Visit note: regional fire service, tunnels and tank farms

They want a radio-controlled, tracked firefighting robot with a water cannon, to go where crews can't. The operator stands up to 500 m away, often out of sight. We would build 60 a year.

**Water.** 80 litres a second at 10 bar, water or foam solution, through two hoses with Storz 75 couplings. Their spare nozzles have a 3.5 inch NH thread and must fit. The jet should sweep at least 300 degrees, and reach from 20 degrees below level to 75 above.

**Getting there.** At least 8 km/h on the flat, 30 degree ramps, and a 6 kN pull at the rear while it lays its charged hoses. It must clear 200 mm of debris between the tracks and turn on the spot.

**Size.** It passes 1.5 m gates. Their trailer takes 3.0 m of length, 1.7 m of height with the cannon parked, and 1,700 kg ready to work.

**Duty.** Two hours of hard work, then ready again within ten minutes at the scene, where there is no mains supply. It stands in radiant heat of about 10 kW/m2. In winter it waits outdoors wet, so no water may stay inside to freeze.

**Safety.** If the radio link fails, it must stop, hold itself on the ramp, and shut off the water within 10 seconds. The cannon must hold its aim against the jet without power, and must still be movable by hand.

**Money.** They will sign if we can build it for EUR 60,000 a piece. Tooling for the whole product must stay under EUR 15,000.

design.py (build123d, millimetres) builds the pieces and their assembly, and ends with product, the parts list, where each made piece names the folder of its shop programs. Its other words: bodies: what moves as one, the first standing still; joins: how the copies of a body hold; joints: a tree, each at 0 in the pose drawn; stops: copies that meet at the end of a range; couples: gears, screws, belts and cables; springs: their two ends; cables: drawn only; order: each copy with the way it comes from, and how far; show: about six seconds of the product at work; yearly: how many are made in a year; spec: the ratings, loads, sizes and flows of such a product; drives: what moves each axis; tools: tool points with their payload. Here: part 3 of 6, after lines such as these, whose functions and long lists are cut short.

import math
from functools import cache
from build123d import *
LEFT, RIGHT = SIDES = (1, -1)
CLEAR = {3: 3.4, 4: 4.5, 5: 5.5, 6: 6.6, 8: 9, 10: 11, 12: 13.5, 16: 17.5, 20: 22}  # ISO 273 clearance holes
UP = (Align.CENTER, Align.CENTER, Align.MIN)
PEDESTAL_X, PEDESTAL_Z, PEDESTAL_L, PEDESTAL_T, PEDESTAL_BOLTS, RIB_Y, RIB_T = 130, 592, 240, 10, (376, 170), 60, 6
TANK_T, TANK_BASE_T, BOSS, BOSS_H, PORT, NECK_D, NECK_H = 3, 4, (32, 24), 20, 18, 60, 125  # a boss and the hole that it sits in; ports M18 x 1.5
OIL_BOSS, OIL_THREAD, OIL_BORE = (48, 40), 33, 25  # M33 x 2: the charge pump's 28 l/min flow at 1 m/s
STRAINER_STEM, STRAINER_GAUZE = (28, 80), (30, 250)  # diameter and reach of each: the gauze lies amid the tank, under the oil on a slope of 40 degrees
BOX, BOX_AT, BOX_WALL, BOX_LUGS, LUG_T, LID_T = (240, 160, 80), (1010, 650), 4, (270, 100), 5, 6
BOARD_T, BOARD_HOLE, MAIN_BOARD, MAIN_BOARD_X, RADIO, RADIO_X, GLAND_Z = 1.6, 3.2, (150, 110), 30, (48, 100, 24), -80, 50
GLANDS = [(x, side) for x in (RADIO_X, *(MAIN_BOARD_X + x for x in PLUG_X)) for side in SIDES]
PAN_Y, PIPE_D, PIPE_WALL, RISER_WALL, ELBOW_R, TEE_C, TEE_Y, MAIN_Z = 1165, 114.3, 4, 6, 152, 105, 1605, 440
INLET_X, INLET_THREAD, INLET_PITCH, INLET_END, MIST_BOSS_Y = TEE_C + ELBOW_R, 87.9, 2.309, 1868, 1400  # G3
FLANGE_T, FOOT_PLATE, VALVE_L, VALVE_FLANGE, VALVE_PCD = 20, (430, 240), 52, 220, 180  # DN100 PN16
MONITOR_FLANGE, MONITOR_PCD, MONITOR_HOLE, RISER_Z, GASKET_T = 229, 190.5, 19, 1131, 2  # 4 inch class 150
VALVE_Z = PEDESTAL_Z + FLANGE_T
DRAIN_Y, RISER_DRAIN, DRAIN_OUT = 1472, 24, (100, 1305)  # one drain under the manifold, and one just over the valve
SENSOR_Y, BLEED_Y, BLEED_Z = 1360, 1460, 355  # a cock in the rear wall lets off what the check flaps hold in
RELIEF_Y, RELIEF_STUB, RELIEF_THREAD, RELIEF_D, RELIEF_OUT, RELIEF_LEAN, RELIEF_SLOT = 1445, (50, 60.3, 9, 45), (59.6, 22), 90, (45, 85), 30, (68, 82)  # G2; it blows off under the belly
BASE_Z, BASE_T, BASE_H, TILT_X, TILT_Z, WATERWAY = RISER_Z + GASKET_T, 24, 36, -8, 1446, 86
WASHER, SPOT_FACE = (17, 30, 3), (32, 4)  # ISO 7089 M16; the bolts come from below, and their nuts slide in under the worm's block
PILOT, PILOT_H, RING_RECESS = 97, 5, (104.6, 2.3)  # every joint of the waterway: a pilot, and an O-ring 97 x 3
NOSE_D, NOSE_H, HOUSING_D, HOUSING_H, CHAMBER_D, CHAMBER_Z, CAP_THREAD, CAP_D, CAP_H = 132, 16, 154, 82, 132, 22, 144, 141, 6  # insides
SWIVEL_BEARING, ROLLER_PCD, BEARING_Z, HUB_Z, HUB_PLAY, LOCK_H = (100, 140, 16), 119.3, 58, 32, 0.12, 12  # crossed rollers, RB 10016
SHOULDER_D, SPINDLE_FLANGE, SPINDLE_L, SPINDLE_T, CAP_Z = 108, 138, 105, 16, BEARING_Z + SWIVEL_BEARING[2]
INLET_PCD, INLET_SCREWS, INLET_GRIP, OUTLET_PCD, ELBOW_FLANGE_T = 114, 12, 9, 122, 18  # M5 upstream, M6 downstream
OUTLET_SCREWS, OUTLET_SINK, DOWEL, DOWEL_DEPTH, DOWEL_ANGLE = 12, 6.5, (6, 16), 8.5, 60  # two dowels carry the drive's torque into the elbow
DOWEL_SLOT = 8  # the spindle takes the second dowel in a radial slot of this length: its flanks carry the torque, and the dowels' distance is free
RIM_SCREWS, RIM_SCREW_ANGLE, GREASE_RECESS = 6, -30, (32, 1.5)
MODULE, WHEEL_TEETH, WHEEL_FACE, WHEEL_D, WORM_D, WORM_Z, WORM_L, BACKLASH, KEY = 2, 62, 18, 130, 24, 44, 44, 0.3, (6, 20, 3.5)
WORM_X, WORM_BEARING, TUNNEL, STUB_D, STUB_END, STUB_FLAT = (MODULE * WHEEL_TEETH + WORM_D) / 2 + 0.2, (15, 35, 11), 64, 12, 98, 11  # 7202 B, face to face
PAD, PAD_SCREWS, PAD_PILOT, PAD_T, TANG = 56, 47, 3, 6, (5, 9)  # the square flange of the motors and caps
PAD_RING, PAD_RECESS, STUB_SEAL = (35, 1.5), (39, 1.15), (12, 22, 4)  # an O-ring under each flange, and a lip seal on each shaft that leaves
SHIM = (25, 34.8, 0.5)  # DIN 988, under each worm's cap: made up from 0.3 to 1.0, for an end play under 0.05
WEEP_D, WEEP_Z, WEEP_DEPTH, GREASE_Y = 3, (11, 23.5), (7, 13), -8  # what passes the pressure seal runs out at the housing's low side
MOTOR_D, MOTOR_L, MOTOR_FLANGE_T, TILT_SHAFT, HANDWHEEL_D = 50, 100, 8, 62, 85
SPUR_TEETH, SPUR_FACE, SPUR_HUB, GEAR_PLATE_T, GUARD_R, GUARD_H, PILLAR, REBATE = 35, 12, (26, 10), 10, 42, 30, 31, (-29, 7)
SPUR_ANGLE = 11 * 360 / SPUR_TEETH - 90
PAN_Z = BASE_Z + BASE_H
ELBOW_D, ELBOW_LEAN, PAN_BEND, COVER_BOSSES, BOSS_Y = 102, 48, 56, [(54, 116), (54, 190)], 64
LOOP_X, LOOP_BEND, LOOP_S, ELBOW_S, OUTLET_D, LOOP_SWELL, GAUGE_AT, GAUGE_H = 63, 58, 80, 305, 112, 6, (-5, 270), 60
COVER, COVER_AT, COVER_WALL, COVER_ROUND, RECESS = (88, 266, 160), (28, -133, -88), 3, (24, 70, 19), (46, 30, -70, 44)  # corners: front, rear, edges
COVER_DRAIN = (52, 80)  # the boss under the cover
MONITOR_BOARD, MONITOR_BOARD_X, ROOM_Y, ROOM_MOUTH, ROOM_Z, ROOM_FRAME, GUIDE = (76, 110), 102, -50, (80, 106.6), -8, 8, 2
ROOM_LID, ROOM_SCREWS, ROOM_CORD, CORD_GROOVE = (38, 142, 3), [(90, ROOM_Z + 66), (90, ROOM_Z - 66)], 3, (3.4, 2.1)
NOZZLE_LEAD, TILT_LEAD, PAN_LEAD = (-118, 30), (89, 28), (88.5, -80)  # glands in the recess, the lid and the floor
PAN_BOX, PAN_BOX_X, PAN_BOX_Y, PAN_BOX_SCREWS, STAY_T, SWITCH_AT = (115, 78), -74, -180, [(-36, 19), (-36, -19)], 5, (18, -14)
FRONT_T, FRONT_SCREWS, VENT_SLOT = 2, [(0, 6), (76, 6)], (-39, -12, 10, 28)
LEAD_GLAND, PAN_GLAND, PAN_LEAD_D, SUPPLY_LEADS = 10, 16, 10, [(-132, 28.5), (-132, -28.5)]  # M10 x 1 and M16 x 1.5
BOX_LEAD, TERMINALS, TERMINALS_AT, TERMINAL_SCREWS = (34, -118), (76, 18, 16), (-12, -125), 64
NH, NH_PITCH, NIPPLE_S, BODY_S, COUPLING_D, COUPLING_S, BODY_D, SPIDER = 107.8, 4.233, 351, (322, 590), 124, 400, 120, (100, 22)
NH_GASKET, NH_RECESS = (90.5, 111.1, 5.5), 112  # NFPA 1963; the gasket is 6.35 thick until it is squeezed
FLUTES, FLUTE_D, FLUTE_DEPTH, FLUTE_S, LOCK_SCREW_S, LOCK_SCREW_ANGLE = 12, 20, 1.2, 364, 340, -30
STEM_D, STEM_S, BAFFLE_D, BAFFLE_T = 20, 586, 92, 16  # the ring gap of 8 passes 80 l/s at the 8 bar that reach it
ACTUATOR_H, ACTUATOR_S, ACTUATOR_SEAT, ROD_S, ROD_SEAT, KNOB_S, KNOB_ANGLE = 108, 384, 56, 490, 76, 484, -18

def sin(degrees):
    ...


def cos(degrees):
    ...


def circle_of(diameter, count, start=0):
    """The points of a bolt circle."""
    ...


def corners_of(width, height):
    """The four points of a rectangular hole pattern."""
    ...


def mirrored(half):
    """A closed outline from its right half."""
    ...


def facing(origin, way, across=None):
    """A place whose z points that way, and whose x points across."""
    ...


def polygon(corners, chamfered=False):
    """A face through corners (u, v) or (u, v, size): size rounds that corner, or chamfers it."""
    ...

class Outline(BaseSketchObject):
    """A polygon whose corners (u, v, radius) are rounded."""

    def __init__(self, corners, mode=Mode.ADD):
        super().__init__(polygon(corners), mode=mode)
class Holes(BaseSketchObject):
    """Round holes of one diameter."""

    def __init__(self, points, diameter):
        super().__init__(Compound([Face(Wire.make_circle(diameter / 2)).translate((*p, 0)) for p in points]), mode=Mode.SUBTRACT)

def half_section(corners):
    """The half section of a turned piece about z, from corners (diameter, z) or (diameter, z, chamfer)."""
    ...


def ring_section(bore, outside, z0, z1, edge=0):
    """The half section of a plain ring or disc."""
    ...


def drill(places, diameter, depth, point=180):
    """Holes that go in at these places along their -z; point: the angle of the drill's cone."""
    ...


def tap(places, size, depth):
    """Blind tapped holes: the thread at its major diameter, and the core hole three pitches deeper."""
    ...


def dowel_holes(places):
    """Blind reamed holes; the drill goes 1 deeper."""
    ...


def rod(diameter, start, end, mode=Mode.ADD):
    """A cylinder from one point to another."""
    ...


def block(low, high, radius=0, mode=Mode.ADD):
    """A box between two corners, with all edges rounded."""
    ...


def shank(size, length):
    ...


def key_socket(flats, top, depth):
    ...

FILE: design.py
@cache
def make_socket_plug():
    with BuildPart() as plug:
        revolve(ring_section(0, 23, 0, 4, 0.5), Axis.Z)
        shank(PORT, 12)
        key_socket(8, 4, 7.5)
    return plug.part


def oil_fitting():
    """The hexagon and the thread of what screws into the oil tank."""
    extrude(polygon(circle_of(41 / cos(30), 6)), 12)
    shank(OIL_THREAD, 16)


@cache
def make_oil_plug():
    with BuildPart() as plug:
        oil_fitting()
    return plug.part


@cache
def make_suction_filter():
    """A gauze that stands in the tank on a plain stem, with a stub for the suction hose."""
    (stem_d, stem), (gauze_d, reach) = STRAINER_STEM, STRAINER_GAUZE
    with BuildPart() as strainer:
        oil_fitting()
        rod(29, (0, 0, 0), (0, 0, 28))
        rod(stem_d, (0, 0, -stem), (0, 0, 0))
        rod(gauze_d, (0, 0, -reach), (0, 0, -stem))
        rod(OIL_BORE, (0, 0, 2 - reach), (0, 0, 28), Mode.SUBTRACT)
    return strainer.part


@cache
def make_return_elbow():
    with BuildPart() as elbow:
        oil_fitting()
        block((-16, -16, 10), (16, 16, 44), 4)
        rod(22, (0, 0, 28), (0, -40, 28))
        rod(16, (0, 0, 28), (0, -40, 28), Mode.SUBTRACT)
        rod(18, (0, 0, -16), (0, 0, 38), Mode.SUBTRACT)
    return elbow.part


@cache
def make_panel_unit(profile, size, length, bore=0):
    """A button, switch, aerial or gland: its front, from corners (diameter, z), and its threaded neck."""
    with BuildPart() as unit:
        revolve(half_section([(bore, -length), (size, -length), (size, 0), *profile, (bore, profile[-1][1])]), Axis.Z)
    return unit.part


@cache
def make_panel_nut(size, diameter, length, closed=0):
    """The nut behind the panel; closed: the length of the contact block on it."""
    with BuildPart() as nut:
        extrude(polygon(circle_of(diameter / cos(30), 6)), -length)
        Hole(size / 2)
        if closed:
            block((-diameter / 2, -diameter / 2, -length - closed), (diameter / 2, diameter / 2, -length))
    return nut.part


@cache
def make_control_box():
    """A die-cast enclosure with wall lugs, board bosses and two rows of cable glands; z = 0 is the wall."""
    width, height, depth = BOX
    with BuildPart() as box:
        with BuildSketch(Plane.XY.offset(3)):
            RectangleRounded(width, height, 8)
        extrude(amount=depth - 3)
        with BuildSketch(Plane.XY.offset(3 + BOX_WALL)):
            RectangleRounded(width - 2 * BOX_WALL, height - 2 * BOX_WALL, 4)
            Holes(corners_of(width - 16, height - 16), 15)
        extrude(amount=depth, mode=Mode.SUBTRACT)
        with BuildSketch():
            with Locations(*corners_of(BOX_LUGS[0] - 12, BOX_LUGS[1])):
                RectangleRounded(34, 22, 5)
            Holes(corners_of(*BOX_LUGS), CLEAR[5])
        extrude(amount=LUG_T)
        for x, y in BOX_BOSSES:
            rod(8, (x, y, 5), (x, y, 15))
        add([Solid.make_cylinder(9.5, 13, Plane((x, side * (height / 2 - 1), GLAND_Z), z_dir=(0, side, 0))) for x, side in GLANDS])
        drill([facing((x, side * (height / 2 + 12), GLAND_Z), (0, side, 0)) for x, side in GLANDS], 9, 18)
        drill([(x, y, 15) for x, y in BOX_BOSSES], 3, 8)
        drill([(x, y, depth) for x, y in corners_of(width - 16, height - 16)], 4, 14)
    return box.part


def board_holes(size):
    return corners_of(size[0] - 10, size[1] - 10)


BOX_SCREWS = [(BOX_AT[0] + y, BOX_AT[1] + z) for y, z in corners_of(*BOX_LUGS)]
RADIO_HOLES = [(0, k * (RADIO[1] / 2 + 7)) for k in (1, -1)]
BOX_BOSSES = [(MAIN_BOARD_X + x, y) for x, y in board_holes(MAIN_BOARD)] + [(RADIO_X, y) for _, y in RADIO_HOLES]


@cache
def make_box_lid():
    with BuildPart() as lid:
        with BuildSketch():
            RectangleRounded(*BOX[:2], 8)
            Holes(corners_of(BOX[0] - 16, BOX[1] - 16), CLEAR[4])
        extrude(amount=LID_T)
    return lid.part


@cache
def make_board(size, screwed=True):
    with BuildPart() as board:
        with BuildSketch():
            Rectangle(*size)
            if screwed:
                Holes(board_holes(size), BOARD_HOLE)
        extrude(amount=BOARD_T)
    return board.part


@cache
def make_radio():
    with BuildPart() as radio:
        with BuildSketch():
            RectangleRounded(RADIO[0], RADIO[1] + 26, 3)
            Holes(RADIO_HOLES, CLEAR[3])
        extrude(amount=BOARD_T)
        block((-RADIO[0] / 2 + 1, -RADIO[1] / 2, 1), (RADIO[0] / 2 - 1, RADIO[1] / 2, RADIO[2]))
    return radio.part


# ---------------------------------------------------------------- water pipes

@cache
def make_pipe_elbow():
    """It starts at the origin along z, and ends along x."""
    with BuildPart() as elbow:
        with BuildSketch():
            Circle(PIPE_D / 2)
            Circle(PIPE_D / 2 - PIPE_WALL, mode=Mode.SUBTRACT)
        revolve(axis=Axis((ELBOW_R, 0, 0), (0, 1, 0)), revolution_arc=90)
    return elbow.part


@cache
def make_pipe_tee():
    with BuildPart() as tee:
        for diameter, mode in ((PIPE_D, Mode.ADD), (PIPE_D - 2 * PIPE_WALL, Mode.SUBTRACT)):
            rod(diameter + 0.2, (-TEE_C, 0, 0), (TEE_C, 0, 0), mode)
            rod(diameter - 0.2, (0, -TEE_C, 0), (0, 0, 0), mode)
    return tee.part


def on_main_pipe(x, down, y):
    """A place on the main pipe's outside, in its own frame."""
    return facing((x * PIPE_D / 2, down * PIPE_D / 2, y - PAN_Y - ELBOW_R), (x, down, 0), (0, 0, 1))


PIPE_PORTS = [on_main_pipe(LEFT, 0, MIST_BOSS_Y), on_main_pipe(RIGHT, 0, SENSOR_Y), on_main_pipe(0, 1, DRAIN_Y), on_main_pipe(LEFT, 0, BLEED_Y)]
RELIEF_PORT, RELIEF_HOLE = on_main_pipe(RIGHT, 0, RELIEF_Y), RELIEF_STUB[1] + 0.3


@cache
def make_main_pipe():
    with BuildPart() as pipe:
        revolve(ring_section(PIPE_D - 2 * PIPE_WALL, PIPE_D, 0, TEE_Y - TEE_C - PAN_Y - ELBOW_R), Axis.Z)
        drill(PIPE_PORTS, BOSS[1], 12)
        drill([RELIEF_PORT], RELIEF_HOLE, 20)
    return pipe.part


@cache
def make_relief_stub():
    """. It is set through the main pipe's wall."""
    (bore, outside, inside, length), (size, run) = RELIEF_STUB, RELIEF_THREAD
    with BuildPart() as stub:
        revolve(half_section([(bore, -inside, 0.5), (outside, -inside, 0.5), (outside, length - run - 6, (outside - size) / 2), (size - 4, length - run - 6), (size - 4, length - run), (size, length - run), (size, length, 1.5), (bore, length, 0.5)]), Axis.Z)
    return stub.part


RELIEF_OUTLET = Pos(0, 0, RELIEF_OUT[0]) * Rot(0, 90, 0) * Pos(0, 0, RELIEF_OUT[1])


@cache
def make_relief_valve():
    """. The stub ends at z = 0; the disc is drawn shut, the spring lies in the bonnet, and the outlet points along +x."""
    (size, run), z = RELIEF_THREAD, RELIEF_OUT[0]
    with BuildPart() as valve:
        extrude(polygon(circle_of(70 / cos(30), 6)).translate((0, 0, 2 - run)), run)
        revolve(half_section([(0, 0), (RELIEF_D, 0, 12), (RELIEF_D, 2 * z, 12), (58, 2 * z), (58, 170, 4), (32, 170), (32, 200, 3), (0, 200)]), Axis.Z)
        rod(52, (0, 0, z), RELIEF_OUTLET.position)
        revolve(half_section([(0, -run), (size, -run), (size, 0), (RELIEF_STUB[0], 0), (RELIEF_STUB[0], 14), (0, 14)]), Axis.Z, mode=Mode.SUBTRACT)
        revolve(ring_section(0, RELIEF_D - 12, 20, 2 * z - 12, 6), Axis.Z, mode=Mode.SUBTRACT)
        rod(46, (0, 0, z), RELIEF_OUTLET.position, Mode.SUBTRACT)
    return valve.part


@cache
def make_bleed_cock():
    """. A ball valve on a bulkhead stud; its spout points along -y, and its lever is drawn shut."""
    with BuildPart() as cock:
        shank(PORT, 26)
        extrude(polygon(circle_of(24 / cos(30), 6)), 5)
        block((-11, -11, 3), (11, 11, 34), 2)
        rod(14, (0, 0, 22), (0, -26, 22))
        rod(8, (0, 0, 20), (0, 18, 20))
        block((-6, 15, 14), (45, 19, 26), 1)
        rod(8, (0, 0, -26), (0, 0, 12), Mode.SUBTRACT)
        rod(8, (0, 0, 22), (0, -26, 22), Mode.SUBTRACT)
    return cock.part


@cache
def make_inlet_stub():
    length, bore = INLET_END - TEE_Y - ELBOW_R, 76
    with BuildPart() as stub:
        revolve(half_section([(PIPE_D - 2 * PIPE_WALL, 0), (PIPE_D, 0, 1), (PIPE_D, 14), (INLET_THREAD, 44), (INLET_THREAD, length - 30), (INLET_THREAD - 4, length - 30), (INLET_THREAD - 4, length - 24),
                              (INLET_THREAD, length - 24), (INLET_THREAD, length, 1.5), (bore, length, 0.5), (bore, 38)]), Axis.Z)
    return stub.part


@cache
def make_coupling():
    """Storz 75 (DIN 14308) on G3, with its two claws; its check flap is left out."""
    with BuildPart() as coupling:
        revolve(half_section([(INLET_THREAD, -22), (104, -22, 2), (104, -4), (126, 4), (126, 28, 2), (106, 28), (106, 16), (89, 16), (89, 26), (72, 26), (72, 0), (INLET_THREAD, 0)]), Axis.Z)
        for side in SIDES:
            block((side * 50 - 8, -14, 14), (side * 50 + 8, 14, 44), 2)
    return coupling.part


@cache
def make_foot_plate():
    with BuildPart() as plate:
        with BuildSketch():
            Outline(mirrored([(110, -FOOT_PLATE[1] / 2), (FOOT_PLATE[0] / 2, -FOOT_PLATE[1] / 2 + 8, 15), (FOOT_PLATE[0] / 2, FOOT_PLATE[1] / 2 - 8, 15), (110, FOOT_PLATE[1] / 2)]))
            Holes([(0, 0)], PIPE_D - 2 * PIPE_WALL)
            Holes(corners_of(*PEDESTAL_BOLTS), CLEAR[16])
            Holes(circle_of(VALVE_PCD, 8, 22.5), 16)  # M16
        extrude(amount=FLANGE_T)
    return plate.part


@cache
def make_flange(diameter, pcd, hole, bore, thickness):
    with BuildPart() as flange:
        with BuildSketch():
            Circle(diameter / 2)
            Holes([(0, 0)], bore)
            Holes(circle_of(pcd, 8, 22.5), hole)
        extrude(amount=thickness)
    return flange.part


RISER_BORE = PIPE_D - 2 * RISER_WALL
RISER_L = RISER_Z - VALVE_Z - VALVE_L - 2 * FLANGE_T
VALVE_FLANGE_SIZES, TOP_FLANGE_SIZES = (VALVE_FLANGE, VALVE_PCD, 18, RISER_BORE, FLANGE_T), (MONITOR_FLANGE, MONITOR_PCD, MONITOR_HOLE, RISER_BORE, FLANGE_T)


@cache
def make_riser():
    with BuildPart() as riser:
        revolve(ring_section(RISER_BORE, PIPE_D, 0, RISER_L), Axis.Z)
        drill([facing((0, PIPE_D / 2, RISER_DRAIN), (0, 1, 0))], BOSS[1], 12)
    return riser.part


@cache
def make_valve_body():
    """A wafer butterfly valve with its spring-return actuator; the origin is the disc's middle."""
    with BuildPart() as valve:
        Cylinder(79, VALVE_L)
        rod(36, (0, 0, 0), (0, -140, 0))
        block((-58, -255, -38), (58, -135, 66), 10)
        Hole(50)
        rod(14.2, (0, 66, 0), (0, -130, 0), Mode.SUBTRACT)
    return valve.part


@cache
def make_valve_disc():
    with BuildPart() as disc:
        revolve(half_section([(0, -7), (40, -6), (99.6, -1.5), (99.6, 1.5), (40, 6), (0, 7)]), Axis.Z)
        rod(14, (0, 65.8, 0), (0, -129.8, 0))
    return disc.part


# ---------------------------------------------------------------- monitor

def gear_wire(teeth):
    """Involute teeth, 20 degrees; one stands on +x."""
    pitch = MODULE * teeth / 2
    base, root, tip = pitch * cos(20), pitch - 1.25 * MODULE, pitch + MODULE
    involute = lambda r: math.degrees(math.tan(a := math.acos(base / max(r, base))) - a)
    half = lambda r: 90 / teeth - math.degrees(BACKLASH / 2 / pitch) + involute(pitch) - involute(r)
    point = lambda r, k, side: Vector(r * cos(a := 360 * k / teeth + side * half(r)), r * sin(a))
    edges = []
    for k in range(teeth):
        edges += [Edge.make_three_point_arc(*(point(r, k, -1) for r in (root, pitch, tip))), Edge.make_line(point(tip, k, -1), point(tip, k, 1)),
                  Edge.make_three_point_arc(*(point(r, k, 1) for r in (tip, pitch, root))), Edge.make_line(point(root, k, 1), point(root, k + 1, -1))]
    return Wire(edges)


MONITOR_BOLTS = circle_of(MONITOR_PCD, 8, 22.5)


@cache
def make_monitor_base():
    with BuildPart() as base:
        revolve(half_section([(100, 0), (MONITOR_FLANGE, 0, 1), (MONITOR_FLANGE, BASE_T, 1.5), (NOSE_D + 16, BASE_T), (NOSE_D, BASE_T + 8), (NOSE_D, BASE_H, 0.5), (PILOT - 0.1, BASE_H),
                              (PILOT - 0.1, BASE_H + PILOT_H, 0.5), (WATERWAY, BASE_H + PILOT_H), (WATERWAY, 20)]), Axis.Z)
        for size in ((MONITOR_HOLE, BASE_T), SPOT_FACE):
            drill([(x, y, BASE_T) for x, y in MONITOR_BOLTS], *size)
        tap([(x, y, BASE_H) for x, y in circle_of(INLET_PCD, INLET_SCREWS)], 5, 12.5)
    return base.part


def housing_outline():
    x, r = WORM_X + PAD / 2, HOUSING_D / 2
    with BuildSketch() as outline:
        Circle(r)
        Outline([(0, -TUNNEL), (x, -TUNNEL), (x, TUNNEL), (0, TUNNEL)])
        fillet([v for v in outline.vertices() if abs(abs(v.Y) - TUNNEL) < 0.01 and v.X < r], 11)
    return outline.face()

def housing_bore():
    seat, well = SWIVEL_BEARING[1], INLET_PCD + 4
    return [(CAP_THREAD, HOUSING_H), (CAP_THREAD, CAP_Z), (CAP_THREAD + 1, CAP_Z), (CAP_THREAD + 1, CAP_Z - 3), (seat, CAP_Z - 3, 0.6), (seat, BEARING_Z), (CHAMBER_D, BEARING_Z), (CHAMBER_D, CHAMBER_Z),
            (well, CHAMBER_Z), (well, NOSE_H), (PILOT + 0.1, NOSE_H, 1), (PILOT + 0.1, RING_RECESS[1]), RING_RECESS, (RING_RECESS[0], 0)]


STAY_SCREW, GREASE_PORT = facing((-HOUSING_D / 2, 0, WORM_Z), (-1, 0, 0)), facing((WORM_X + PAD / 2 - GREASE_RECESS[1], GREASE_Y, WORM_Z), (1, 0, 0))
WEEPS = [facing((0, d / 2, z), (0, 1, 0)) for d, z in zip((NOSE_D, HOUSING_D), WEEP_Z)]


def tunnel_ends(points=((0, 0),)):
    return [facing((WORM_X + x, side * TUNNEL, WORM_Z + z), (0, side, 0)) for side in SIDES for x, z in points]


@cache
def make_swivel_housing():
    with BuildPart() as housing:
        extrude(housing_outline().translate((0, 0, NOSE_H)), HOUSING_H - NOSE_H, dir=(0, 0, 1))
        Cylinder(NOSE_D / 2, NOSE_H, align=UP)
        revolve(half_section([*housing_bore(), (0, 0), (0, HOUSING_H)]), Axis.Z, mode=Mode.SUBTRACT)
        drill(tunnel_ends()[:1], WORM_BEARING[1], 2 * TUNNEL)
        drill(tunnel_ends(), *PAD_RECESS)
        for place, depth in zip(WEEPS, WEEP_DEPTH):
            drill([place], WEEP_D, depth)
        drill([GREASE_PORT * Pos(0, 0, GREASE_RECESS[1])], *GREASE_RECESS)
        drill([GREASE_PORT], 6, 12)  # M6
        tap(tunnel_ends(corners_of(PAD_SCREWS, PAD_SCREWS)), 4, 9)
        drill([(x, y, CHAMBER_Z) for x, y in circle_of(INLET_PCD, INLET_SCREWS)], 9.5, CHAMBER_Z - INLET_GRIP)
        drill([(x, y, INLET_GRIP) for x, y in circle_of(INLET_PCD, INLET_SCREWS)], CLEAR[5], INLET_GRIP)
        tap([STAY_SCREW], 5, 6.5)
        tap([facing((WORM_X + PAD / 2, y, WORM_Z + z), (1, 0, 0)) for y, z in PAN_BOX_SCREWS], 5, 9)
    return housing.part


@cache
def make_grease_nipple():
    with BuildPart() as nipple:
        shank(6, 5.5)
        extrude(polygon(circle_of(7 / cos(30), 6)), 3)
        revolve(half_section([(0, 3), (6, 3), (4.9, 4.4), (4.9, 5.8), (6.5, 6.8), (6.5, 7.9), (3.2, 10.5), (0, 10.5)]), Axis.Z)
    return nipple.part


def radial(diameter, z, count, start=0):
    """Places round a cylinder, each with its z pointing outward."""
    return [facing((x, y, z), (x, y, 0), (0, 0, 1)) for x, y in circle_of(diameter, count, start)]


@cache
def make_swivel_cap():
    """It clamps the bearing's outer ring, and the dirt seal runs in it."""
    top, bore = HOUSING_H + CAP_H, SHOULDER_D + 0.4
    with BuildPart() as cap:
        revolve(half_section([(CHAMBER_D, CAP_Z), (CAP_THREAD, CAP_Z, 1), (CAP_THREAD, HOUSING_H), (CAP_D, HOUSING_H), (CAP_D, top, 0.5), (bore, top, 1.2), (bore, CAP_Z + 1), (CHAMBER_D, CAP_Z + 1)]), Axis.Z)
        drill(radial(CAP_D, HOUSING_H + CAP_H / 2, 4, 45), 3.5, 5, point=118)  # for a pin spanner
    return cap.part


ROLLER_REACH = 4.6  # half the diagonal of a roller


@cache
def make_roller_outer_ring():
    _, outside, width = SWIVEL_BEARING
    inside = ROLLER_PCD + 0.5
    with BuildPart() as ring:
        revolve(half_section([(inside, 0), (outside, 0, 0.8), (outside, width, 0.8), (inside, width), (inside, width / 2 + ROLLER_REACH), (inside + 2 * ROLLER_REACH, width / 2), (inside, width / 2 - ROLLER_REACH)]), Axis.Z)
    return ring.part


@cache
def make_roller_inner_ring():
    bore, _, width = SWIVEL_BEARING
    outside, low, high = ROLLER_PCD - 0.5, width / 2 - ROLLER_REACH, width / 2 + ROLLER_REACH
    with BuildPart() as ring:
        revolve(half_section([(bore, 0, 0.8), (outside, 0), (outside, low), (ROLLER_PCD + 0.4, low), (ROLLER_PCD + 0.4 + 2 * ROLLER_REACH, width / 2), (ROLLER_PCD + 0.4, high), (outside, high), (outside, width),
                              (bore, width, 0.8)]), Axis.Z)
    return ring.part


SEAL_Z, DIRT_SEAL_Z, LOCK_Z = 10.8, 82, HUB_Z - LOCK_H
SPINDLE_SCREWS, DOWELS = circle_of(OUTLET_PCD, OUTLET_SCREWS, 180 / OUTLET_SCREWS), circle_of(OUTLET_PCD, 2, DOWEL_ANGLE)


@cache
def make_spindle():
    seat = SWIVEL_BEARING[0]
    groove = lambda d, root, middle, width: [(d, middle - width / 2), (root, middle - width / 2), (root, middle + width / 2), (d, middle + width / 2)]
    with BuildPart() as spindle:
        revolve(half_section([(WATERWAY, PILOT_H + 0.5), (PILOT - 0.1, PILOT_H + 0.5, 0.8), *groove(PILOT - 0.1, 92.1, SEAL_Z, 4), (PILOT - 0.1, LOCK_Z - 1.5), (seat, LOCK_Z), *groove(seat, 97, HUB_Z, 3.5), (seat, CAP_Z),
                              (SHOULDER_D, CAP_Z, 0.5), *groove(SHOULDER_D, 104.2, DIRT_SEAL_Z, 3.4), (SHOULDER_D, SPINDLE_L - SPINDLE_T), (SPINDLE_FLANGE, SPINDLE_L - SPINDLE_T, 0.5), (SPINDLE_FLANGE, SPINDLE_L, 0.5),
                              (PILOT - 0.1, SPINDLE_L), (PILOT - 0.1, SPINDLE_L + PILOT_H, 0.5), (WATERWAY, SPINDLE_L + PILOT_H)]), Axis.Z)
        with BuildSketch(Plane.YZ.offset(seat / 2)), Locations((0, WORM_Z)):
            SlotOverall(KEY[1], KEY[0], rotation=90)
        extrude(amount=-KEY[2], mode=Mode.SUBTRACT)
        screws = [facing((x, y, SPINDLE_L - SPINDLE_T), (0, 0, -1)) for x, y in SPINDLE_SCREWS]
        drill(screws, 11, OUTLET_SINK)
        drill(screws, CLEAR[6], SPINDLE_T)
        dowel_holes([Pos(*DOWELS[0], SPINDLE_L)])
        with BuildSketch(Plane.XY.offset(SPINDLE_L)), Locations(DOWELS[1]):
            SlotOverall(DOWEL_SLOT, DOWEL[0], rotation=DOWEL_ANGLE)
        extrude(amount=-DOWEL_DEPTH, mode=Mode.SUBTRACT)
    return spindle.part


@cache
def make_key():
    with BuildPart() as key:
        with BuildSketch():
            SlotOverall(KEY[1], KEY[0])
        extrude(amount=KEY[0])
    return key.part


@cache
def make_lock_ring():
    with BuildPart() as ring:
        revolve(half_section([(SWIVEL_BEARING[0], 0), (113, 0, 0.5), (113, LOCK_H - 1), (SHOULDER_D, LOCK_H - 1), (SHOULDER_D, LOCK_H), (SWIVEL_BEARING[0], LOCK_H)]), Axis.Z)
        drill(radial(113, LOCK_H / 2, 4), 3.5, 3, point=118)  # for a pin spanner
    return ring.part


KEYWAY_W, KEYWAY_R = KEY[0] + 0.05, SWIVEL_BEARING[0] / 2 + KEY[0] - KEY[2] + 0.2  # DIN 6885, D10
WORM_LEAD, WORM_ROOT, WORM_TIP, WHEEL_HUB = math.pi * MODULE, WORM_D - 2.4 * MODULE, WORM_D + 2 * MODULE, 110


def groove_width(diameter):
    return WORM_LEAD / 2 + (diameter - WORM_D) * math.tan(math.radians(20))


def gap_section(z):
    """The gap that the worm's thread generates in its wheel, at this height from the middle of the teeth."""
    pitch = MODULE * WHEEL_TEETH / 2

    def flank(reach, side):
        """The point of the thread that lies so far from the worm's axis toward the wheel's: its distance from that, and its place along the worm."""
        return WORM_X - reach, side * (WORM_LEAD - groove_width(2 * math.hypot(reach, z)) + BACKLASH) / 2 + WORM_LEAD * math.atan2(z, reach) / math.tau

    def generated(reach, side):
        """It touches the wheel where its normal passes through the pitch point."""
        (x, y), (x1, y1) = flank(reach, side), flank(reach + 0.001, side)
        rolled = y + (x - pitch) * (x1 - x) / (y1 - y)
        return Vector(x, y - rolled, z).rotate(Axis.Z, math.degrees(rolled / pitch))

    mouth, bottom = WORM_X - WHEEL_D / 2 - 0.1, math.sqrt((WORM_TIP / 2 + 0.2 * MODULE) ** 2 - z * z)
    near, far = ([generated(reach, side) for reach in (mouth, (mouth + bottom) / 2, bottom)] for side in (1, -1))
    return Wire([Edge.make_three_point_arc(*near), Edge.make_line(near[2], far[2]), Edge.make_three_point_arc(*reversed(far)), Edge.make_line(far[0], near[0])])


@cache
def make_worm_wheel():
    """. Its throat wraps the worm, so that the teeth bear along lines; its origin is the middle of the teeth, and one stands on +x."""
    gap = Solid.make_loft([gap_section(k * (WHEEL_FACE + 1) / 6) for k in range(-3, 4)])
    with BuildPart() as wheel:
        Cylinder(WHEEL_D / 2, WHEEL_FACE)
        Torus(WORM_X, WORM_X - MODULE * (WHEEL_TEETH + 2) / 2, mode=Mode.SUBTRACT)
        add([gap.rotate(Axis.Z, 360 * (k + 0.5) / WHEEL_TEETH) for k in range(WHEEL_TEETH)], mode=Mode.SUBTRACT, clean=False)
        rod(WHEEL_HUB, (0, 0, HUB_Z - WORM_Z), (0, 0, BEARING_Z - WORM_Z))
        Hole((SWIVEL_BEARING[0] + HUB_PLAY) / 2)
        block((0, -KEYWAY_W / 2, -20), (KEYWAY_R, KEYWAY_W / 2, 20), mode=Mode.SUBTRACT)
    return wheel.part


JOURNAL, JOURNAL_D = TUNNEL - PAD_PILOT - WORM_BEARING[2], WORM_BEARING[0] + 0.01  # ground m5


@cache
def make_worm_blank(seat):
    neck, end = WORM_ROOT - 0.4, TUNNEL - PAD_PILOT
    with BuildPart() as blank:
        revolve(half_section([(0, -end), (seat, -end, 0.6), (seat, -JOURNAL), (neck, -JOURNAL), (neck, -WORM_L / 2), (WORM_TIP, -WORM_L / 2, 2), (WORM_TIP, WORM_L / 2, 2), (neck, WORM_L / 2), (neck, JOURNAL),
                              (seat, JOURNAL), (seat, end, 0.6), (STUB_D - 0.03, end), (STUB_D - 0.03, STUB_END, 0.6), (0, STUB_END)]), Axis.Z)
    return blank.part


@cache
def make_worm():
    """One start, right-handed; a slot at one end takes the motor's tang, a flat at the other a gear or hand wheel."""
    groove = half_section([(d, k * groove_width(d) / 2) for d, k in ((WORM_ROOT, -1), (WORM_TIP + 1, -1), (WORM_TIP + 1, 1), (WORM_ROOT, 1))])
    turn = Solid.sweep(groove, Wire([Edge.make_helix(WORM_LEAD, WORM_LEAD, WORM_D / 2)]), is_frenet=True)
    with BuildPart() as worm:
        add(make_worm_blank(JOURNAL_D))
        for k in range(-4, 4):
            add(turn.translate((0, 0, k * WORM_LEAD)), mode=Mode.SUBTRACT, clean=False)
        block((-TANG[0] / 2, -10, PAD_PILOT - TUNNEL), (TANG[0] / 2, 10, PAD_PILOT - TUNNEL + TANG[1]), mode=Mode.SUBTRACT)
        block((STUB_FLAT - STUB_D / 2, -10, STUB_END - 22), (10, 10, STUB_END), mode=Mode.SUBTRACT)
    return worm.part


def pad_pilot(length=PAD_PILOT):
    """The spigot that bears on a worm bearing's outer ring, or on the shim."""
    revolve(ring_section(28, WORM_BEARING[1] - 0.1, -length, 0), Axis.Z)


@cache
def make_worm_cap(hole):
    with BuildPart() as cap:
        with BuildSketch():
            RectangleRounded(PAD, PAD, 4)
            Holes(corners_of(PAD_SCREWS, PAD_SCREWS), CLEAR[4])
            if hole:
                Holes([(0, 0)], hole)
        extrude(amount=PAD_T)
        pad_pilot(PAD_PILOT - SHIM[2])
        if hole:
            drill([(0, 0, PAD_T)], *STUB_SEAL[1:])
    return cap.part


@cache
def make_gear_motor():
    """Flange, planetary gearbox, motor and absolute encoder; the shaft leaves along -z."""
    with BuildPart() as motor:
        with BuildSketch():
            RectangleRounded(PAD, PAD, 4)
            Holes(corners_of(PAD_SCREWS, PAD_SCREWS), CLEAR[4])
        extrude(amount=MOTOR_FLANGE_T)
        revolve(half_section([(0, 1), (MOTOR_D, 1), (MOTOR_D, 42), (MOTOR_D - 2, 42), (MOTOR_D - 2, MOTOR_L - 14), (MOTOR_D - 8, MOTOR_L - 14), (MOTOR_D - 8, MOTOR_L, 2), (0, MOTOR_L)]), Axis.Z)
        pad_pilot()
        rod(STUB_D + 0.1, (0, 0, 0), (0, 0, 20), Mode.SUBTRACT)
    return motor.part


@cache
def make_tang_shaft():
    with BuildPart() as shaft:
        rod(STUB_D, (0, 0, 19.9), (0, 0, -PAD_PILOT + 0.5))
        block((-TANG[0] / 2 + 0.03, -5.4, -PAD_PILOT - TANG[1] + 0.5), (TANG[0] / 2 - 0.03, 5.4, 0))
    return shaft.part


@cache
def make_flat_shaft():
    """A flat for the gear and one for the hand wheel; the guard's seal runs between them."""
    with BuildPart() as shaft:
        revolve(half_section([(0, 19.9), (STUB_D - 0.03, 19.9), (STUB_D - 0.03, -TILT_SHAFT, 0.6), (0, -TILT_SHAFT)]), Axis.Z)
        for start, end in ((25, 33), (46, TILT_SHAFT)):
            block((STUB_FLAT - STUB_D / 2, -10, -end), (10, 10, -start), mode=Mode.SUBTRACT)
    return shaft.part


@cache
def make_handwheel():
    with BuildPart() as wheel:
        revolve(half_section([(STUB_D, 0), (28, 0, 1), (30, 15), (HANDWHEEL_D - 10, 19), (HANDWHEEL_D, 20, 1), (HANDWHEEL_D, 31, 3), (50, 31), (40, 27), (0, 27), (0, 20), (STUB_D, 20)]), Axis.Z)
        with PolarLocations(HANDWHEEL_D / 2 + 7, 8, 22.5):
            Cylinder(11, 80, mode=Mode.SUBTRACT)
        drill([facing((16, 0, 8), (1, 0, 0))], 5, 16)
    return wheel.part


@cache
def make_spur_gear():
    with BuildPart() as gear:
        extrude(Face(gear_wire(SPUR_TEETH)), SPUR_FACE, dir=(0, 0, 1))
        Cylinder(SPUR_HUB[0] / 2, SPUR_FACE + SPUR_HUB[1], align=UP)
        Hole(STUB_D / 2)
        drill([facing((SPUR_HUB[0] / 2, 0, SPUR_FACE + SPUR_HUB[1] / 2), (1, 0, 0))], 5, SPUR_HUB[0] / 2)
    return gear.part


MOTOR_AT = (MODULE * SPUR_TEETH * cos(SPUR_ANGLE), MODULE * SPUR_TEETH * sin(SPUR_ANGLE))
PILLARS = [(MOTOR_AT[0] / 2 - k * PILLAR * sin(SPUR_ANGLE), MOTOR_AT[1] / 2 + k * PILLAR * cos(SPUR_ANGLE)) for k in (1, -1)]
MOTOR_SCREWS = [(MOTOR_AT[0] + x, MOTOR_AT[1] + y) for x, y in corners_of(PAD_SCREWS, PAD_SCREWS)]


def gear_outline(radius):
    with Locations((MOTOR_AT[0] / 2, MOTOR_AT[1] / 2)):
        SlotCenterToCenter(MODULE * SPUR_TEETH, 2 * radius, rotation=SPUR_ANGLE)


@cache
def make_gear_plate():
    """It closes the top of the tilt worm's tunnel, and carries the motor; its origin is on the worm."""
    with BuildPart() as plate:
        with BuildSketch():
            gear_outline(GUARD_R)
            Holes([(0, 0)], STUB_D + 2)
            Holes([MOTOR_AT], WORM_BEARING[1])
            Holes(corners_of(PAD_SCREWS, PAD_SCREWS), CLEAR[4])
            Holes(MOTOR_SCREWS + PILLARS, 4)  # M4
        extrude(amount=GEAR_PLATE_T)
        block((-60, -60, 0), (130, REBATE[0], REBATE[1]), mode=Mode.SUBTRACT)  # the housing's round rises here
        pad_pilot()
        drill([(0, 0, GEAR_PLATE_T)], *STUB_SEAL[1:])
        drill([(x, y, GEAR_PLATE_T) for x, y in corners_of(PAD_SCREWS, PAD_SCREWS)], 8, 4)
    return plate.part


@cache
def make_gear_guard():
    with BuildPart() as guard:
        with BuildSketch():
            gear_outline(GUARD_R)
        extrude(amount=GUARD_H)
        fillet(guard.edges().group_by(Axis.Z)[-1], 6)
        with BuildSketch():
            gear_outline(GUARD_R - 3)
            Holes(PILLARS, 12)
        extrude(amount=GUARD_H - 5, mode=Mode.SUBTRACT)
        drill([(x, y, GUARD_H) for x, y in PILLARS], CLEAR[4], GUARD_H)
        drill([(x, y, GUARD_H) for x, y in PILLARS], 8, 4)
        drill([(*MOTOR_AT, GUARD_H)], STUB_D + 1, 5)
        drill([(*MOTOR_AT, GUARD_H)], *STUB_SEAL[1:])
    return guard.part


def s_bend(start, offset, run):
    """Two equal arcs that shift a path which runs along y sideways."""
    middle, end = Vector(start) + Vector(offset, run) / 2, Vector(start) + Vector(offset, run)
    first = Edge.make_tangent_arc(start, (0, 1), middle)
    return [first, Edge.make_tangent_arc(middle, first % 1, end)]


def flange_section(diameter):
    """An elbow's flange, which runs out into the tube; its face is z = 0, and the tube goes to +z."""
    return half_section([(0, 0), (diameter, 0), (diameter, ELBOW_FLANGE_T), (WATERWAY + 8, ELBOW_FLANGE_T + 5), (0, ELBOW_FLANGE_T + 5)])


def socket(inlet):
    """What takes a spindle: its pilot and O-ring, its screws and its dowels."""
    spun(inlet, half_section([(0, 0), (RING_RECESS[0], 0), RING_RECESS, (PILOT, RING_RECESS[1]), (PILOT, PILOT_H + 0.5), (0, PILOT_H + 0.5)]), Mode.SUBTRACT)
    tap([inlet * facing((x, y, 0), (0, 0, -1)) for x, y in SPINDLE_SCREWS], 6, 12)
    dowel_holes([inlet * facing((x, y, 0), (0, 0, -1)) for x, y in DOWELS])


def spun(place, section, mode=Mode.ADD):
    add(Solid.revolve(section, 360, Axis.Z).moved(place), mode=mode)


# Both elbows lie in their xy plane, which is the mould's parting; the pan elbow starts at the origin along +y.
PAN_RISE = TILT_Z - PAN_Z - SPINDLE_L
PAN_INLET, PAN_OUTLET = facing((0, 0, 0), (0, 1, 0), (1, 0, 0)), facing((TILT_X, PAN_RISE, 0), (1, 0, 0), (0, 0, 1))
# The outlet has no screw on the inside of the bend, where the water lies only 13 behind its face.
HOUSING_SCREWS = [circle_of(INLET_PCD, INLET_SCREWS), [(x, y) for x, y in circle_of(INLET_PCD, INLET_SCREWS) if y < 0.49 * INLET_PCD]]
OUTLET_HOLES = [PAN_OUTLET * facing((x, y, 0), (0, 0, -1)) for x, y in HOUSING_SCREWS[1]]
RIM_HOLES = [PAN_INLET * place for place in radial(SPINDLE_FLANGE, ELBOW_FLANGE_T / 2, RIM_SCREWS, RIM_SCREW_ANGLE)]


def blend(elbow, near, radius=3):
    """A foundry fillet in the corner that runs nearest to a point."""
    fillet(elbow.edges().sort_by_distance(near)[0], radius)


def pan_tube(diameter):
    bend_y = PAN_RISE - PAN_BEND
    path = [Edge.make_line((0, 0), (0, 4)), *s_bend((0, 4), ELBOW_LEAN, bend_y - 4), Edge.make_tangent_arc((ELBOW_LEAN, bend_y), (0, 1), (TILT_X, PAN_RISE))]
    return Solid.sweep(Face(Wire.make_circle(diameter / 2, Plane.ZX)), Wire(path))


def pan_elbow_outside():
    with BuildPart() as elbow:
        add(pan_tube(ELBOW_D))
        spun(PAN_INLET, flange_section(SPINDLE_FLANGE))
        blend(elbow, (0, ELBOW_FLANGE_T + 4, ELBOW_D / 2))
        spun(PAN_OUTLET, flange_section(NOSE_D))
        spun(PAN_OUTLET, ring_section(0, PILOT - 0.1, -PILOT_H, 1))
        for x, y in COVER_BOSSES:
            spun(Pos(x, y, 0), half_section([(0, -BOSS_Y), (19, -BOSS_Y), (26, 0), (19, BOSS_Y), (0, BOSS_Y)]))
    return elbow.part


@cache
def make_pan_elbow():
    with BuildPart() as elbow:
        add(pan_elbow_outside())
        add(pan_tube(WATERWAY), mode=Mode.SUBTRACT)
        spun(PAN_OUTLET, ring_section(0, WATERWAY, -PILOT_H, 0), Mode.SUBTRACT)
        spun(PAN_OUTLET, ring_section(PILOT - 0.1, NOSE_D + 8, -40, 0), Mode.SUBTRACT)  # the face is cut clear of the column
        socket(PAN_INLET)
        tap(RIM_HOLES, 6, 9.5)
        tap(OUTLET_HOLES, 5, 12.5)
        tap([facing((x, y, k * BOSS_Y), (0, 0, k)) for x, y in COVER_BOSSES for k in (1, -1)], 5, 11)
    return elbow.part


# The discharge elbow stands in the barrel's frame: x across, y along the barrel, z up; it loops out to +x and back.
LOOP_START = -TILT_X + SPINDLE_L
LOOP_INLET, LOOP_OUTLET = facing((LOOP_START, 0, 0), (1, 0, 0), (0, 1, 0)), facing((0, ELBOW_S, 0), (0, -1, 0), (1, 0, 0))


def loop_tube(diameter, past=0):
    """The waterway swells to an upright oval in the bend."""
    x = LOOP_START + LOOP_X
    path = Wire([Edge.make_line((LOOP_START + 2 - past, 0), (x - LOOP_BEND, 0)), Edge.make_tangent_arc((x - LOOP_BEND, 0), (1, 0), (x, LOOP_BEND)), Edge.make_line((x, LOOP_BEND), (x, LOOP_S)),
                 *s_bend((x, LOOP_S), -x, ELBOW_S - LOOP_S - 8), Edge.make_line((0, ELBOW_S - 8), (0, ELBOW_S - 2 + past))])
    shares = [k / 24 for k in range(25)]
    swell = lambda t: sin(180 * t ** 0.7) ** 2
    return Solid.make_loft([Wire([Edge.make_ellipse(diameter / 2 + 0.01 + LOOP_SWELL * swell(t), diameter / 2, Plane(path @ t, (0, 0, 1), path % t))]) for t in shares])


def discharge_elbow_outside():
    with BuildPart() as elbow:
        add(loop_tube(ELBOW_D))
        spun(LOOP_INLET, flange_section(SPINDLE_FLANGE))
        spun(LOOP_OUTLET, half_section([(0, 0), (OUTLET_D, 0), (OUTLET_D, 12), (ELBOW_D - 6, 24), (0, 24)]))
        spun(Pos(-GAUGE_AT[0], GAUGE_AT[1], 0), half_section([(0, 30), (32, 30), (24, GAUGE_H), (0, GAUGE_H)]))
        blend(elbow, (-GAUGE_AT[0], GAUGE_AT[1] - 14, ELBOW_D / 2))
        blend(elbow, (LOOP_START + ELBOW_FLANGE_T + 4, 0, ELBOW_D / 2), 4)
    return elbow.part


@cache
def make_discharge_elbow():
    with BuildPart() as elbow:
        add(discharge_elbow_outside())
        add(loop_tube(WATERWAY, 4), mode=Mode.SUBTRACT)
        socket(LOOP_INLET)
        spun(LOOP_OUTLET, ring_section(0, PILOT, 0, PILOT_H + 0.5), Mode.SUBTRACT)
        drill([(-GAUGE_AT[0], GAUGE_AT[1], GAUGE_H)], 10, 12)  # M10 x 1
        drill([(-GAUGE_AT[0], GAUGE_AT[1], GAUGE_H)], 9, GAUGE_H - 30)
    return elbow.part


@cache
def make_gauge():
    with BuildPart() as gauge:
        shank(10, 9)
        extrude(polygon(circle_of(14 / cos(30), 6)), 8)
        rod(10, (0, 0, 0), (0, 0, 16))
        rod(40, (-12, 0, 29), (12, 0, 29))
        rod(35, (-12, 0, 29), (-10.5, 0, 29), Mode.SUBTRACT)
    return gauge.part


ROOM_X, MONITOR_BOARD_AT = COVER_AT[0] + RECESS[0], (ROOM_Y - MONITOR_BOARD[0] / 2, ROOM_Z)
ON_MOUTH = facing((sum(ROOM_MOUTH) / 2, ROOM_Y, ROOM_Z), (0, 1, 0), (1, 0, 0))
MOUTH = (ROOM_MOUTH[1] - ROOM_MOUTH[0], MONITOR_BOARD[1] + 0.6)
LID_SCREWS, LID_GLAND = ([(x - sum(ROOM_MOUTH) / 2, ROOM_Z - z) for x, z in points] for points in (ROOM_SCREWS, [TILT_LEAD]))
COVER_GLANDS = [facing((ROOM_X, *NOZZLE_LEAD), (-1, 0, 0)), facing((*PAN_LEAD, COVER_AT[2]), (0, 0, -1), (0, 1, 0))]
BOX_GLANDS = [*(facing((WORM_X + PAD / 2 + 0.1 + COVER_WALL, *p), (1, 0, 0)) for p in SUPPLY_LEADS), Pos(*BOX_LEAD, PAN_BOX[1] / 2)]


def round_mouth(offset):
    """The outline that runs so far outside the mouth of the board's room."""
    return RectangleRounded(MOUTH[0] + 2 * offset, MOUTH[1] + 2 * offset, 1 + offset, mode=Mode.PRIVATE)


def cover_shape(inset):
    """The cover's outside, or its inside; it is open toward the swivel, and has a recess in front."""
    (x, y, z), (width, length, height), (across, deep, low, high) = COVER_AT, COVER, RECESS
    plan = polygon([(x - inset, y + inset), (x + width - inset, y + inset, COVER_ROUND[0] - inset), (x + width - inset, y + length - inset, COVER_ROUND[1] - inset), (x - inset, y + length - inset)])
    shell = Solid.extrude(plan.translate((0, 0, z + inset)), (0, 0, height - 2 * inset))
    shell = shell.fillet(COVER_ROUND[2] - inset, [e for e in shell.edges() if abs(e.tangent_at(0.5).Z) < 0.1 and e.center().X > x + 1])
    recess = Solid.make_box(across + inset + 20, deep + inset + 20, high - low + 2 * inset, Plane((x - 20, y - 20, low - inset)))
    return shell - recess.fillet(4 + inset, recess.edges().filter_by(Axis.Y))


@cache
def make_monitor_cover():
    """The black cover over the pan elbow and the tilt motor, with the board's room; its origin is where the axes cross."""
    (x, y, z), (width, length, height) = COVER_AT, COVER
    with BuildPart() as cover:
        add(cover_shape(0))
        add(cover_shape(COVER_WALL), mode=Mode.SUBTRACT)
        for bx, by in COVER_BOSSES:
            for side, end in ((-1, y + RECESS[1]), (1, y + length)):
                at = lambda depth: (bx, depth, by - PAN_RISE)
                rod(17, at(side * (BOSS_Y + 0.1)), at(end - side))
                rod(10, at(side * (BOSS_Y + 7)), at(end), Mode.SUBTRACT)
                rod(CLEAR[5], at(side * BOSS_Y), at(end), Mode.SUBTRACT)
        block((ROOM_X, y, z), (ROOM_X + COVER_WALL, ROOM_Y, z + height))  # the room's inner wall
        block((ROOM_X, ROOM_Y - ROOM_FRAME, z), (x + width, ROOM_Y, z + height))  # and its frame
        for k in (1, -1):
            edge = ROOM_Z + k * MONITOR_BOARD[1] / 2
            block((MONITOR_BOARD_X - 5, y, edge - GUIDE - 1), (x + width, ROOM_Y, edge + GUIDE + 1))  # card guides
        add(cover_shape(0), mode=Mode.INTERSECT)
        with BuildSketch(Plane(ON_MOUTH)):
            add(round_mouth(0))
        extrude(amount=-ROOM_FRAME, mode=Mode.SUBTRACT)
        with BuildSketch(Plane(ON_MOUTH)):
            add(round_mouth(ROOM_CORD + CORD_GROOVE[0] / 2))
            add(round_mouth(ROOM_CORD - CORD_GROOVE[0] / 2), mode=Mode.SUBTRACT)
        extrude(amount=-CORD_GROOVE[1], mode=Mode.SUBTRACT)
        block((MONITOR_BOARD_X - BOARD_T - 0.2, ROOM_Y - MONITOR_BOARD[0] - 0.1, ROOM_Z - MOUTH[1] / 2), (MONITOR_BOARD_X + 0.2, ROOM_Y, ROOM_Z + MOUTH[1] / 2), mode=Mode.SUBTRACT)
        for sx, sz in ROOM_SCREWS:
            rod(6, (sx, ROOM_Y - 11, sz), (sx, ROOM_Y - 5, sz))
            rod(2.3, (sx, ROOM_Y - 8.5, sz), (sx, ROOM_Y, sz), Mode.SUBTRACT)
            rod(7, (sx, 0, sz), (sx, y + length, sz), Mode.SUBTRACT)  # the driver passes here
        spun(Pos(*COVER_DRAIN, z), half_section([(0, 1), (28, 1), (28, 0), (24, -10, 2), (0, -10)]))
        drill([(*COVER_DRAIN, z + COVER_WALL)], 8, 20)
        with BuildSketch(Plane.XY.offset(z)), Locations((10, 0)):
            SlotCenterToCenter(72, ELBOW_D + 8)  # the column
        extrude(amount=COVER_WALL + 8, mode=Mode.SUBTRACT)
        with BuildSketch(Plane.XY.offset(TUNNEL - MOTOR_FLANGE_T - 6)), Locations((TILT_X - WORM_Z + MOTOR_AT[0], WORM_X + MOTOR_AT[1])):
            Circle(GUARD_R + 2)  # the gear plate
        extrude(amount=40, mode=Mode.SUBTRACT)
        for place, size in zip(COVER_GLANDS, (LEAD_GLAND, PAN_GLAND)):
            drill([place], size + 0.3, COVER_WALL)
    return cover.part


@cache
def make_board_lid():
    """. It also keeps the board in its guides."""
    with BuildPart() as lid:
        with BuildSketch():
            RectangleRounded(*ROOM_LID[:2], 14)
            Holes(LID_SCREWS, CLEAR[3])
            Holes(LID_GLAND, LEAD_GLAND + 0.3)
        extrude(amount=ROOM_LID[2])
    return lid.part


@cache
def make_lid_cord():
    """. It is drawn round, as far into the lid as it is squeezed."""
    path = round_mouth(ROOM_CORD).wire()
    with BuildPart() as cord:
        sweep(Face(Wire.make_circle(ROOM_CORD / 2, Plane(path @ 0, z_dir=path % 0))), path)
    return cord.part


def pan_box_outline(inset):
    """The box as seen from the front, in (x, z)."""
    x, side_x, half = PAN_BOX_X + inset, WORM_X + PAD / 2 + 0.1 + COVER_WALL - inset, PAN_BOX[1] / 2 - inset
    Outline([(x, -half, 22 - inset), (side_x, -half, 4 - inset), (side_x, half, 4 - inset), (x, half, 22 - inset)])


@cache
def make_pan_box():
    """The box over the pan motor; its origin is on the pan axis, level with the worm."""
    (length, height), x, y = PAN_BOX, PAN_BOX_X, PAN_BOX_Y
    side_x, stay_x = WORM_X + PAD / 2 + 0.1, -HOUSING_D / 2 - 0.1
    with BuildPart() as box:
        for inset, mode in ((0, Mode.ADD), (COVER_WALL, Mode.SUBTRACT)):
            with BuildSketch(Plane.XZ.offset(-y - FRONT_T)):
                pan_box_outline(inset)
            extrude(amount=FRONT_T - length, mode=mode)
        block((x + 1, y + FRONT_T, FRONT_SCREWS[0][1] - 4), (side_x + 1, y + FRONT_T + 10, FRONT_SCREWS[0][1] + 4))  # a bar for the front's screws
        drill([facing((sx, y + FRONT_T, sz), (0, -1, 0)) for sx, sz in FRONT_SCREWS], 2.3, 9)
        block((side_x, y + length - 1, -28), (side_x + COVER_WALL, PAN_BOX_SCREWS[0][0] + 10, 28))
        Cylinder(HOUSING_D / 2 + 2, 2 * height, mode=Mode.SUBTRACT)
        block((stay_x - STAY_T, y + length - 25, -15), (stay_x, 10, 15))  # a stay to the housing's far side
        block((stay_x - STAY_T, y + length - 25, -15), (x + 1, y + length, 15))
        drill([facing((stay_x - STAY_T, 0, 0), (-1, 0, 0))], CLEAR[5], STAY_T)
        drill([facing((side_x + COVER_WALL, sy, sz), (1, 0, 0)) for sy, sz in PAN_BOX_SCREWS], CLEAR[5], COVER_WALL)
        drill(BOX_GLANDS[:2], LEAD_GLAND + 0.3, COVER_WALL)
        drill(BOX_GLANDS[2:], PAN_GLAND + 0.3, COVER_WALL)
        drill([facing((TERMINALS_AT[0] + k * TERMINAL_SCREWS / 2, TERMINALS_AT[1], -height / 2), (0, 0, -1)) for k in (1, -1)], CLEAR[3], COVER_WALL)
    return box.part


@cache
def make_pan_box_front():
    with BuildPart() as front:
        with BuildSketch():
            pan_box_outline(0)
            Holes([SWITCH_AT], 12.3)
            Holes(FRONT_SCREWS, CLEAR[3])
            with Locations(VENT_SLOT[:2]):
                Rectangle(*VENT_SLOT[2:], mode=Mode.SUBTRACT)  # a drain and vent
        extrude(amount=FRONT_T)
    return front.part


@cache
def make_terminal_block():
    length, width, height = TERMINALS
    with BuildPart() as terminals:
        block((-length / 2, -width / 2, 0), (length / 2, width / 2, height))
        with Locations((0, 0, height)), GridLocations(8, 8, 7, 2):
            Box(5, 5, 8, mode=Mode.SUBTRACT)
        drill([facing((k * TERMINAL_SCREWS / 2, 0, 0), (0, 0, -1)) for k in (1, -1)], 3, 9)
    return terminals.part


@cache
def make_nipple():
    with BuildPart() as nipple:
        revolve(half_section([(WATERWAY, ELBOW_S - PILOT_H), (PILOT - 0.2, ELBOW_S - PILOT_H, 0.5), (PILOT - 0.2, ELBOW_S), (110, ELBOW_S), (110, BODY_S[0] - 1), (101, BODY_S[0] - 1), (101, BODY_S[0] + 7),
                              (NH, BODY_S[0] + 7), (NH, NIPPLE_S - 5, 2.5), (101, NIPPLE_S - 5), (101, NIPPLE_S, 0.5), (WATERWAY, NIPPLE_S)]), Axis.Z)
    return nipple.part


SPIDER_S, SPIDER_GROOVE, SLEEVE_SEAL_S = NIPPLE_S + NH_GASKET[2], (95.3, 12, 16), 540
ACTUATOR_SCREWS = [(k * 19, ACTUATOR_SEAT, ACTUATOR_S) for k in (1, -1)]
LOCK_SCREW = radial(COUPLING_D - 2 * FLUTE_DEPTH, LOCK_SCREW_S, 1, LOCK_SCREW_ANGLE)[0]


@cache
def make_nozzle_body():
    (s0, s1), seat = BODY_S, SPIDER_S + SPIDER[1]
    with BuildPart() as body:
        revolve(half_section([(NH, s0), (COUPLING_D, s0, 2), (COUPLING_D, COUPLING_S, 1.5), (BODY_D, COUPLING_S), (BODY_D, SLEEVE_SEAL_S - 2), (BODY_D - 4.9, SLEEVE_SEAL_S - 2), (BODY_D - 4.9, SLEEVE_SEAL_S + 2),
                              (BODY_D, SLEEVE_SEAL_S + 2), (BODY_D, s1, 1.5), (108, s1), (88, s1 - 18), (88, seat), (SPIDER[0] + 0.2, seat), (SPIDER[0] + 0.2, SPIDER_S, 1), (NH_RECESS, SPIDER_S),
                              (NH_RECESS, NIPPLE_S - 5), (NH, NIPPLE_S - 5)]), Axis.Z)
        with Locations((0, 0, s0)), PolarLocations((COUPLING_D + FLUTE_D) / 2 - FLUTE_DEPTH, FLUTES):
            Cylinder(FLUTE_D / 2, FLUTE_S - s0, align=UP, mode=Mode.SUBTRACT)
        drill([LOCK_SCREW * Pos(0, 0, 1)], 6, 10)  # M6
        block((-40, ACTUATOR_SEAT, ACTUATOR_S - 13), (40, 70, COUPLING_S + 6), mode=Mode.SUBTRACT)
        tap([facing(p, (0, 1, 0)) for p in ACTUATOR_SCREWS], 5, 9.5)
    return body.part


def spider_windows():
    with BuildSketch() as windows:
        Circle(44)
        Circle(14, mode=Mode.SUBTRACT)
        with PolarLocations(24, 3, 90):
            Rectangle(48, 10, mode=Mode.SUBTRACT)
        fillet(windows.vertices(), 6)
    return windows.sketch


@cache
def make_spider():
    """: three arms hold the stem against the water's thrust on the baffle; the O-ring in its rim keeps the water from the coupling's thread."""
    (rim, length), (root, z0, z1) = SPIDER, SPIDER_GROOVE
    with BuildPart() as spider:
        revolve(half_section([(CLEAR[10], 0), (rim, 0), (rim, z0), (root, z0), (root, z1), (rim, z1), (rim, length, 0.5), (CLEAR[10], length)]), Axis.Z)
        extrude(spider_windows(), length, dir=(0, 0, 1), mode=Mode.SUBTRACT)
    return spider.part


@cache
def make_stem():
    length = STEM_S - SPIDER_S - SPIDER[1]
    with BuildPart() as stem:
        revolve(ring_section(0, STEM_D, 0, length, 0.5), Axis.Z)
        tap([facing((0, 0, 0), (0, 0, -1)), Pos(0, 0, length)], 10, 22)
    return stem.part


@cache
def make_baffle():
    with BuildPart() as baffle:
        revolve(half_section([(CLEAR[10], 0), (60, 0), (BAFFLE_D, 6), (BAFFLE_D, BAFFLE_T, 1), (CLEAR[10], BAFFLE_T)]), Axis.Z)
    return baffle.part
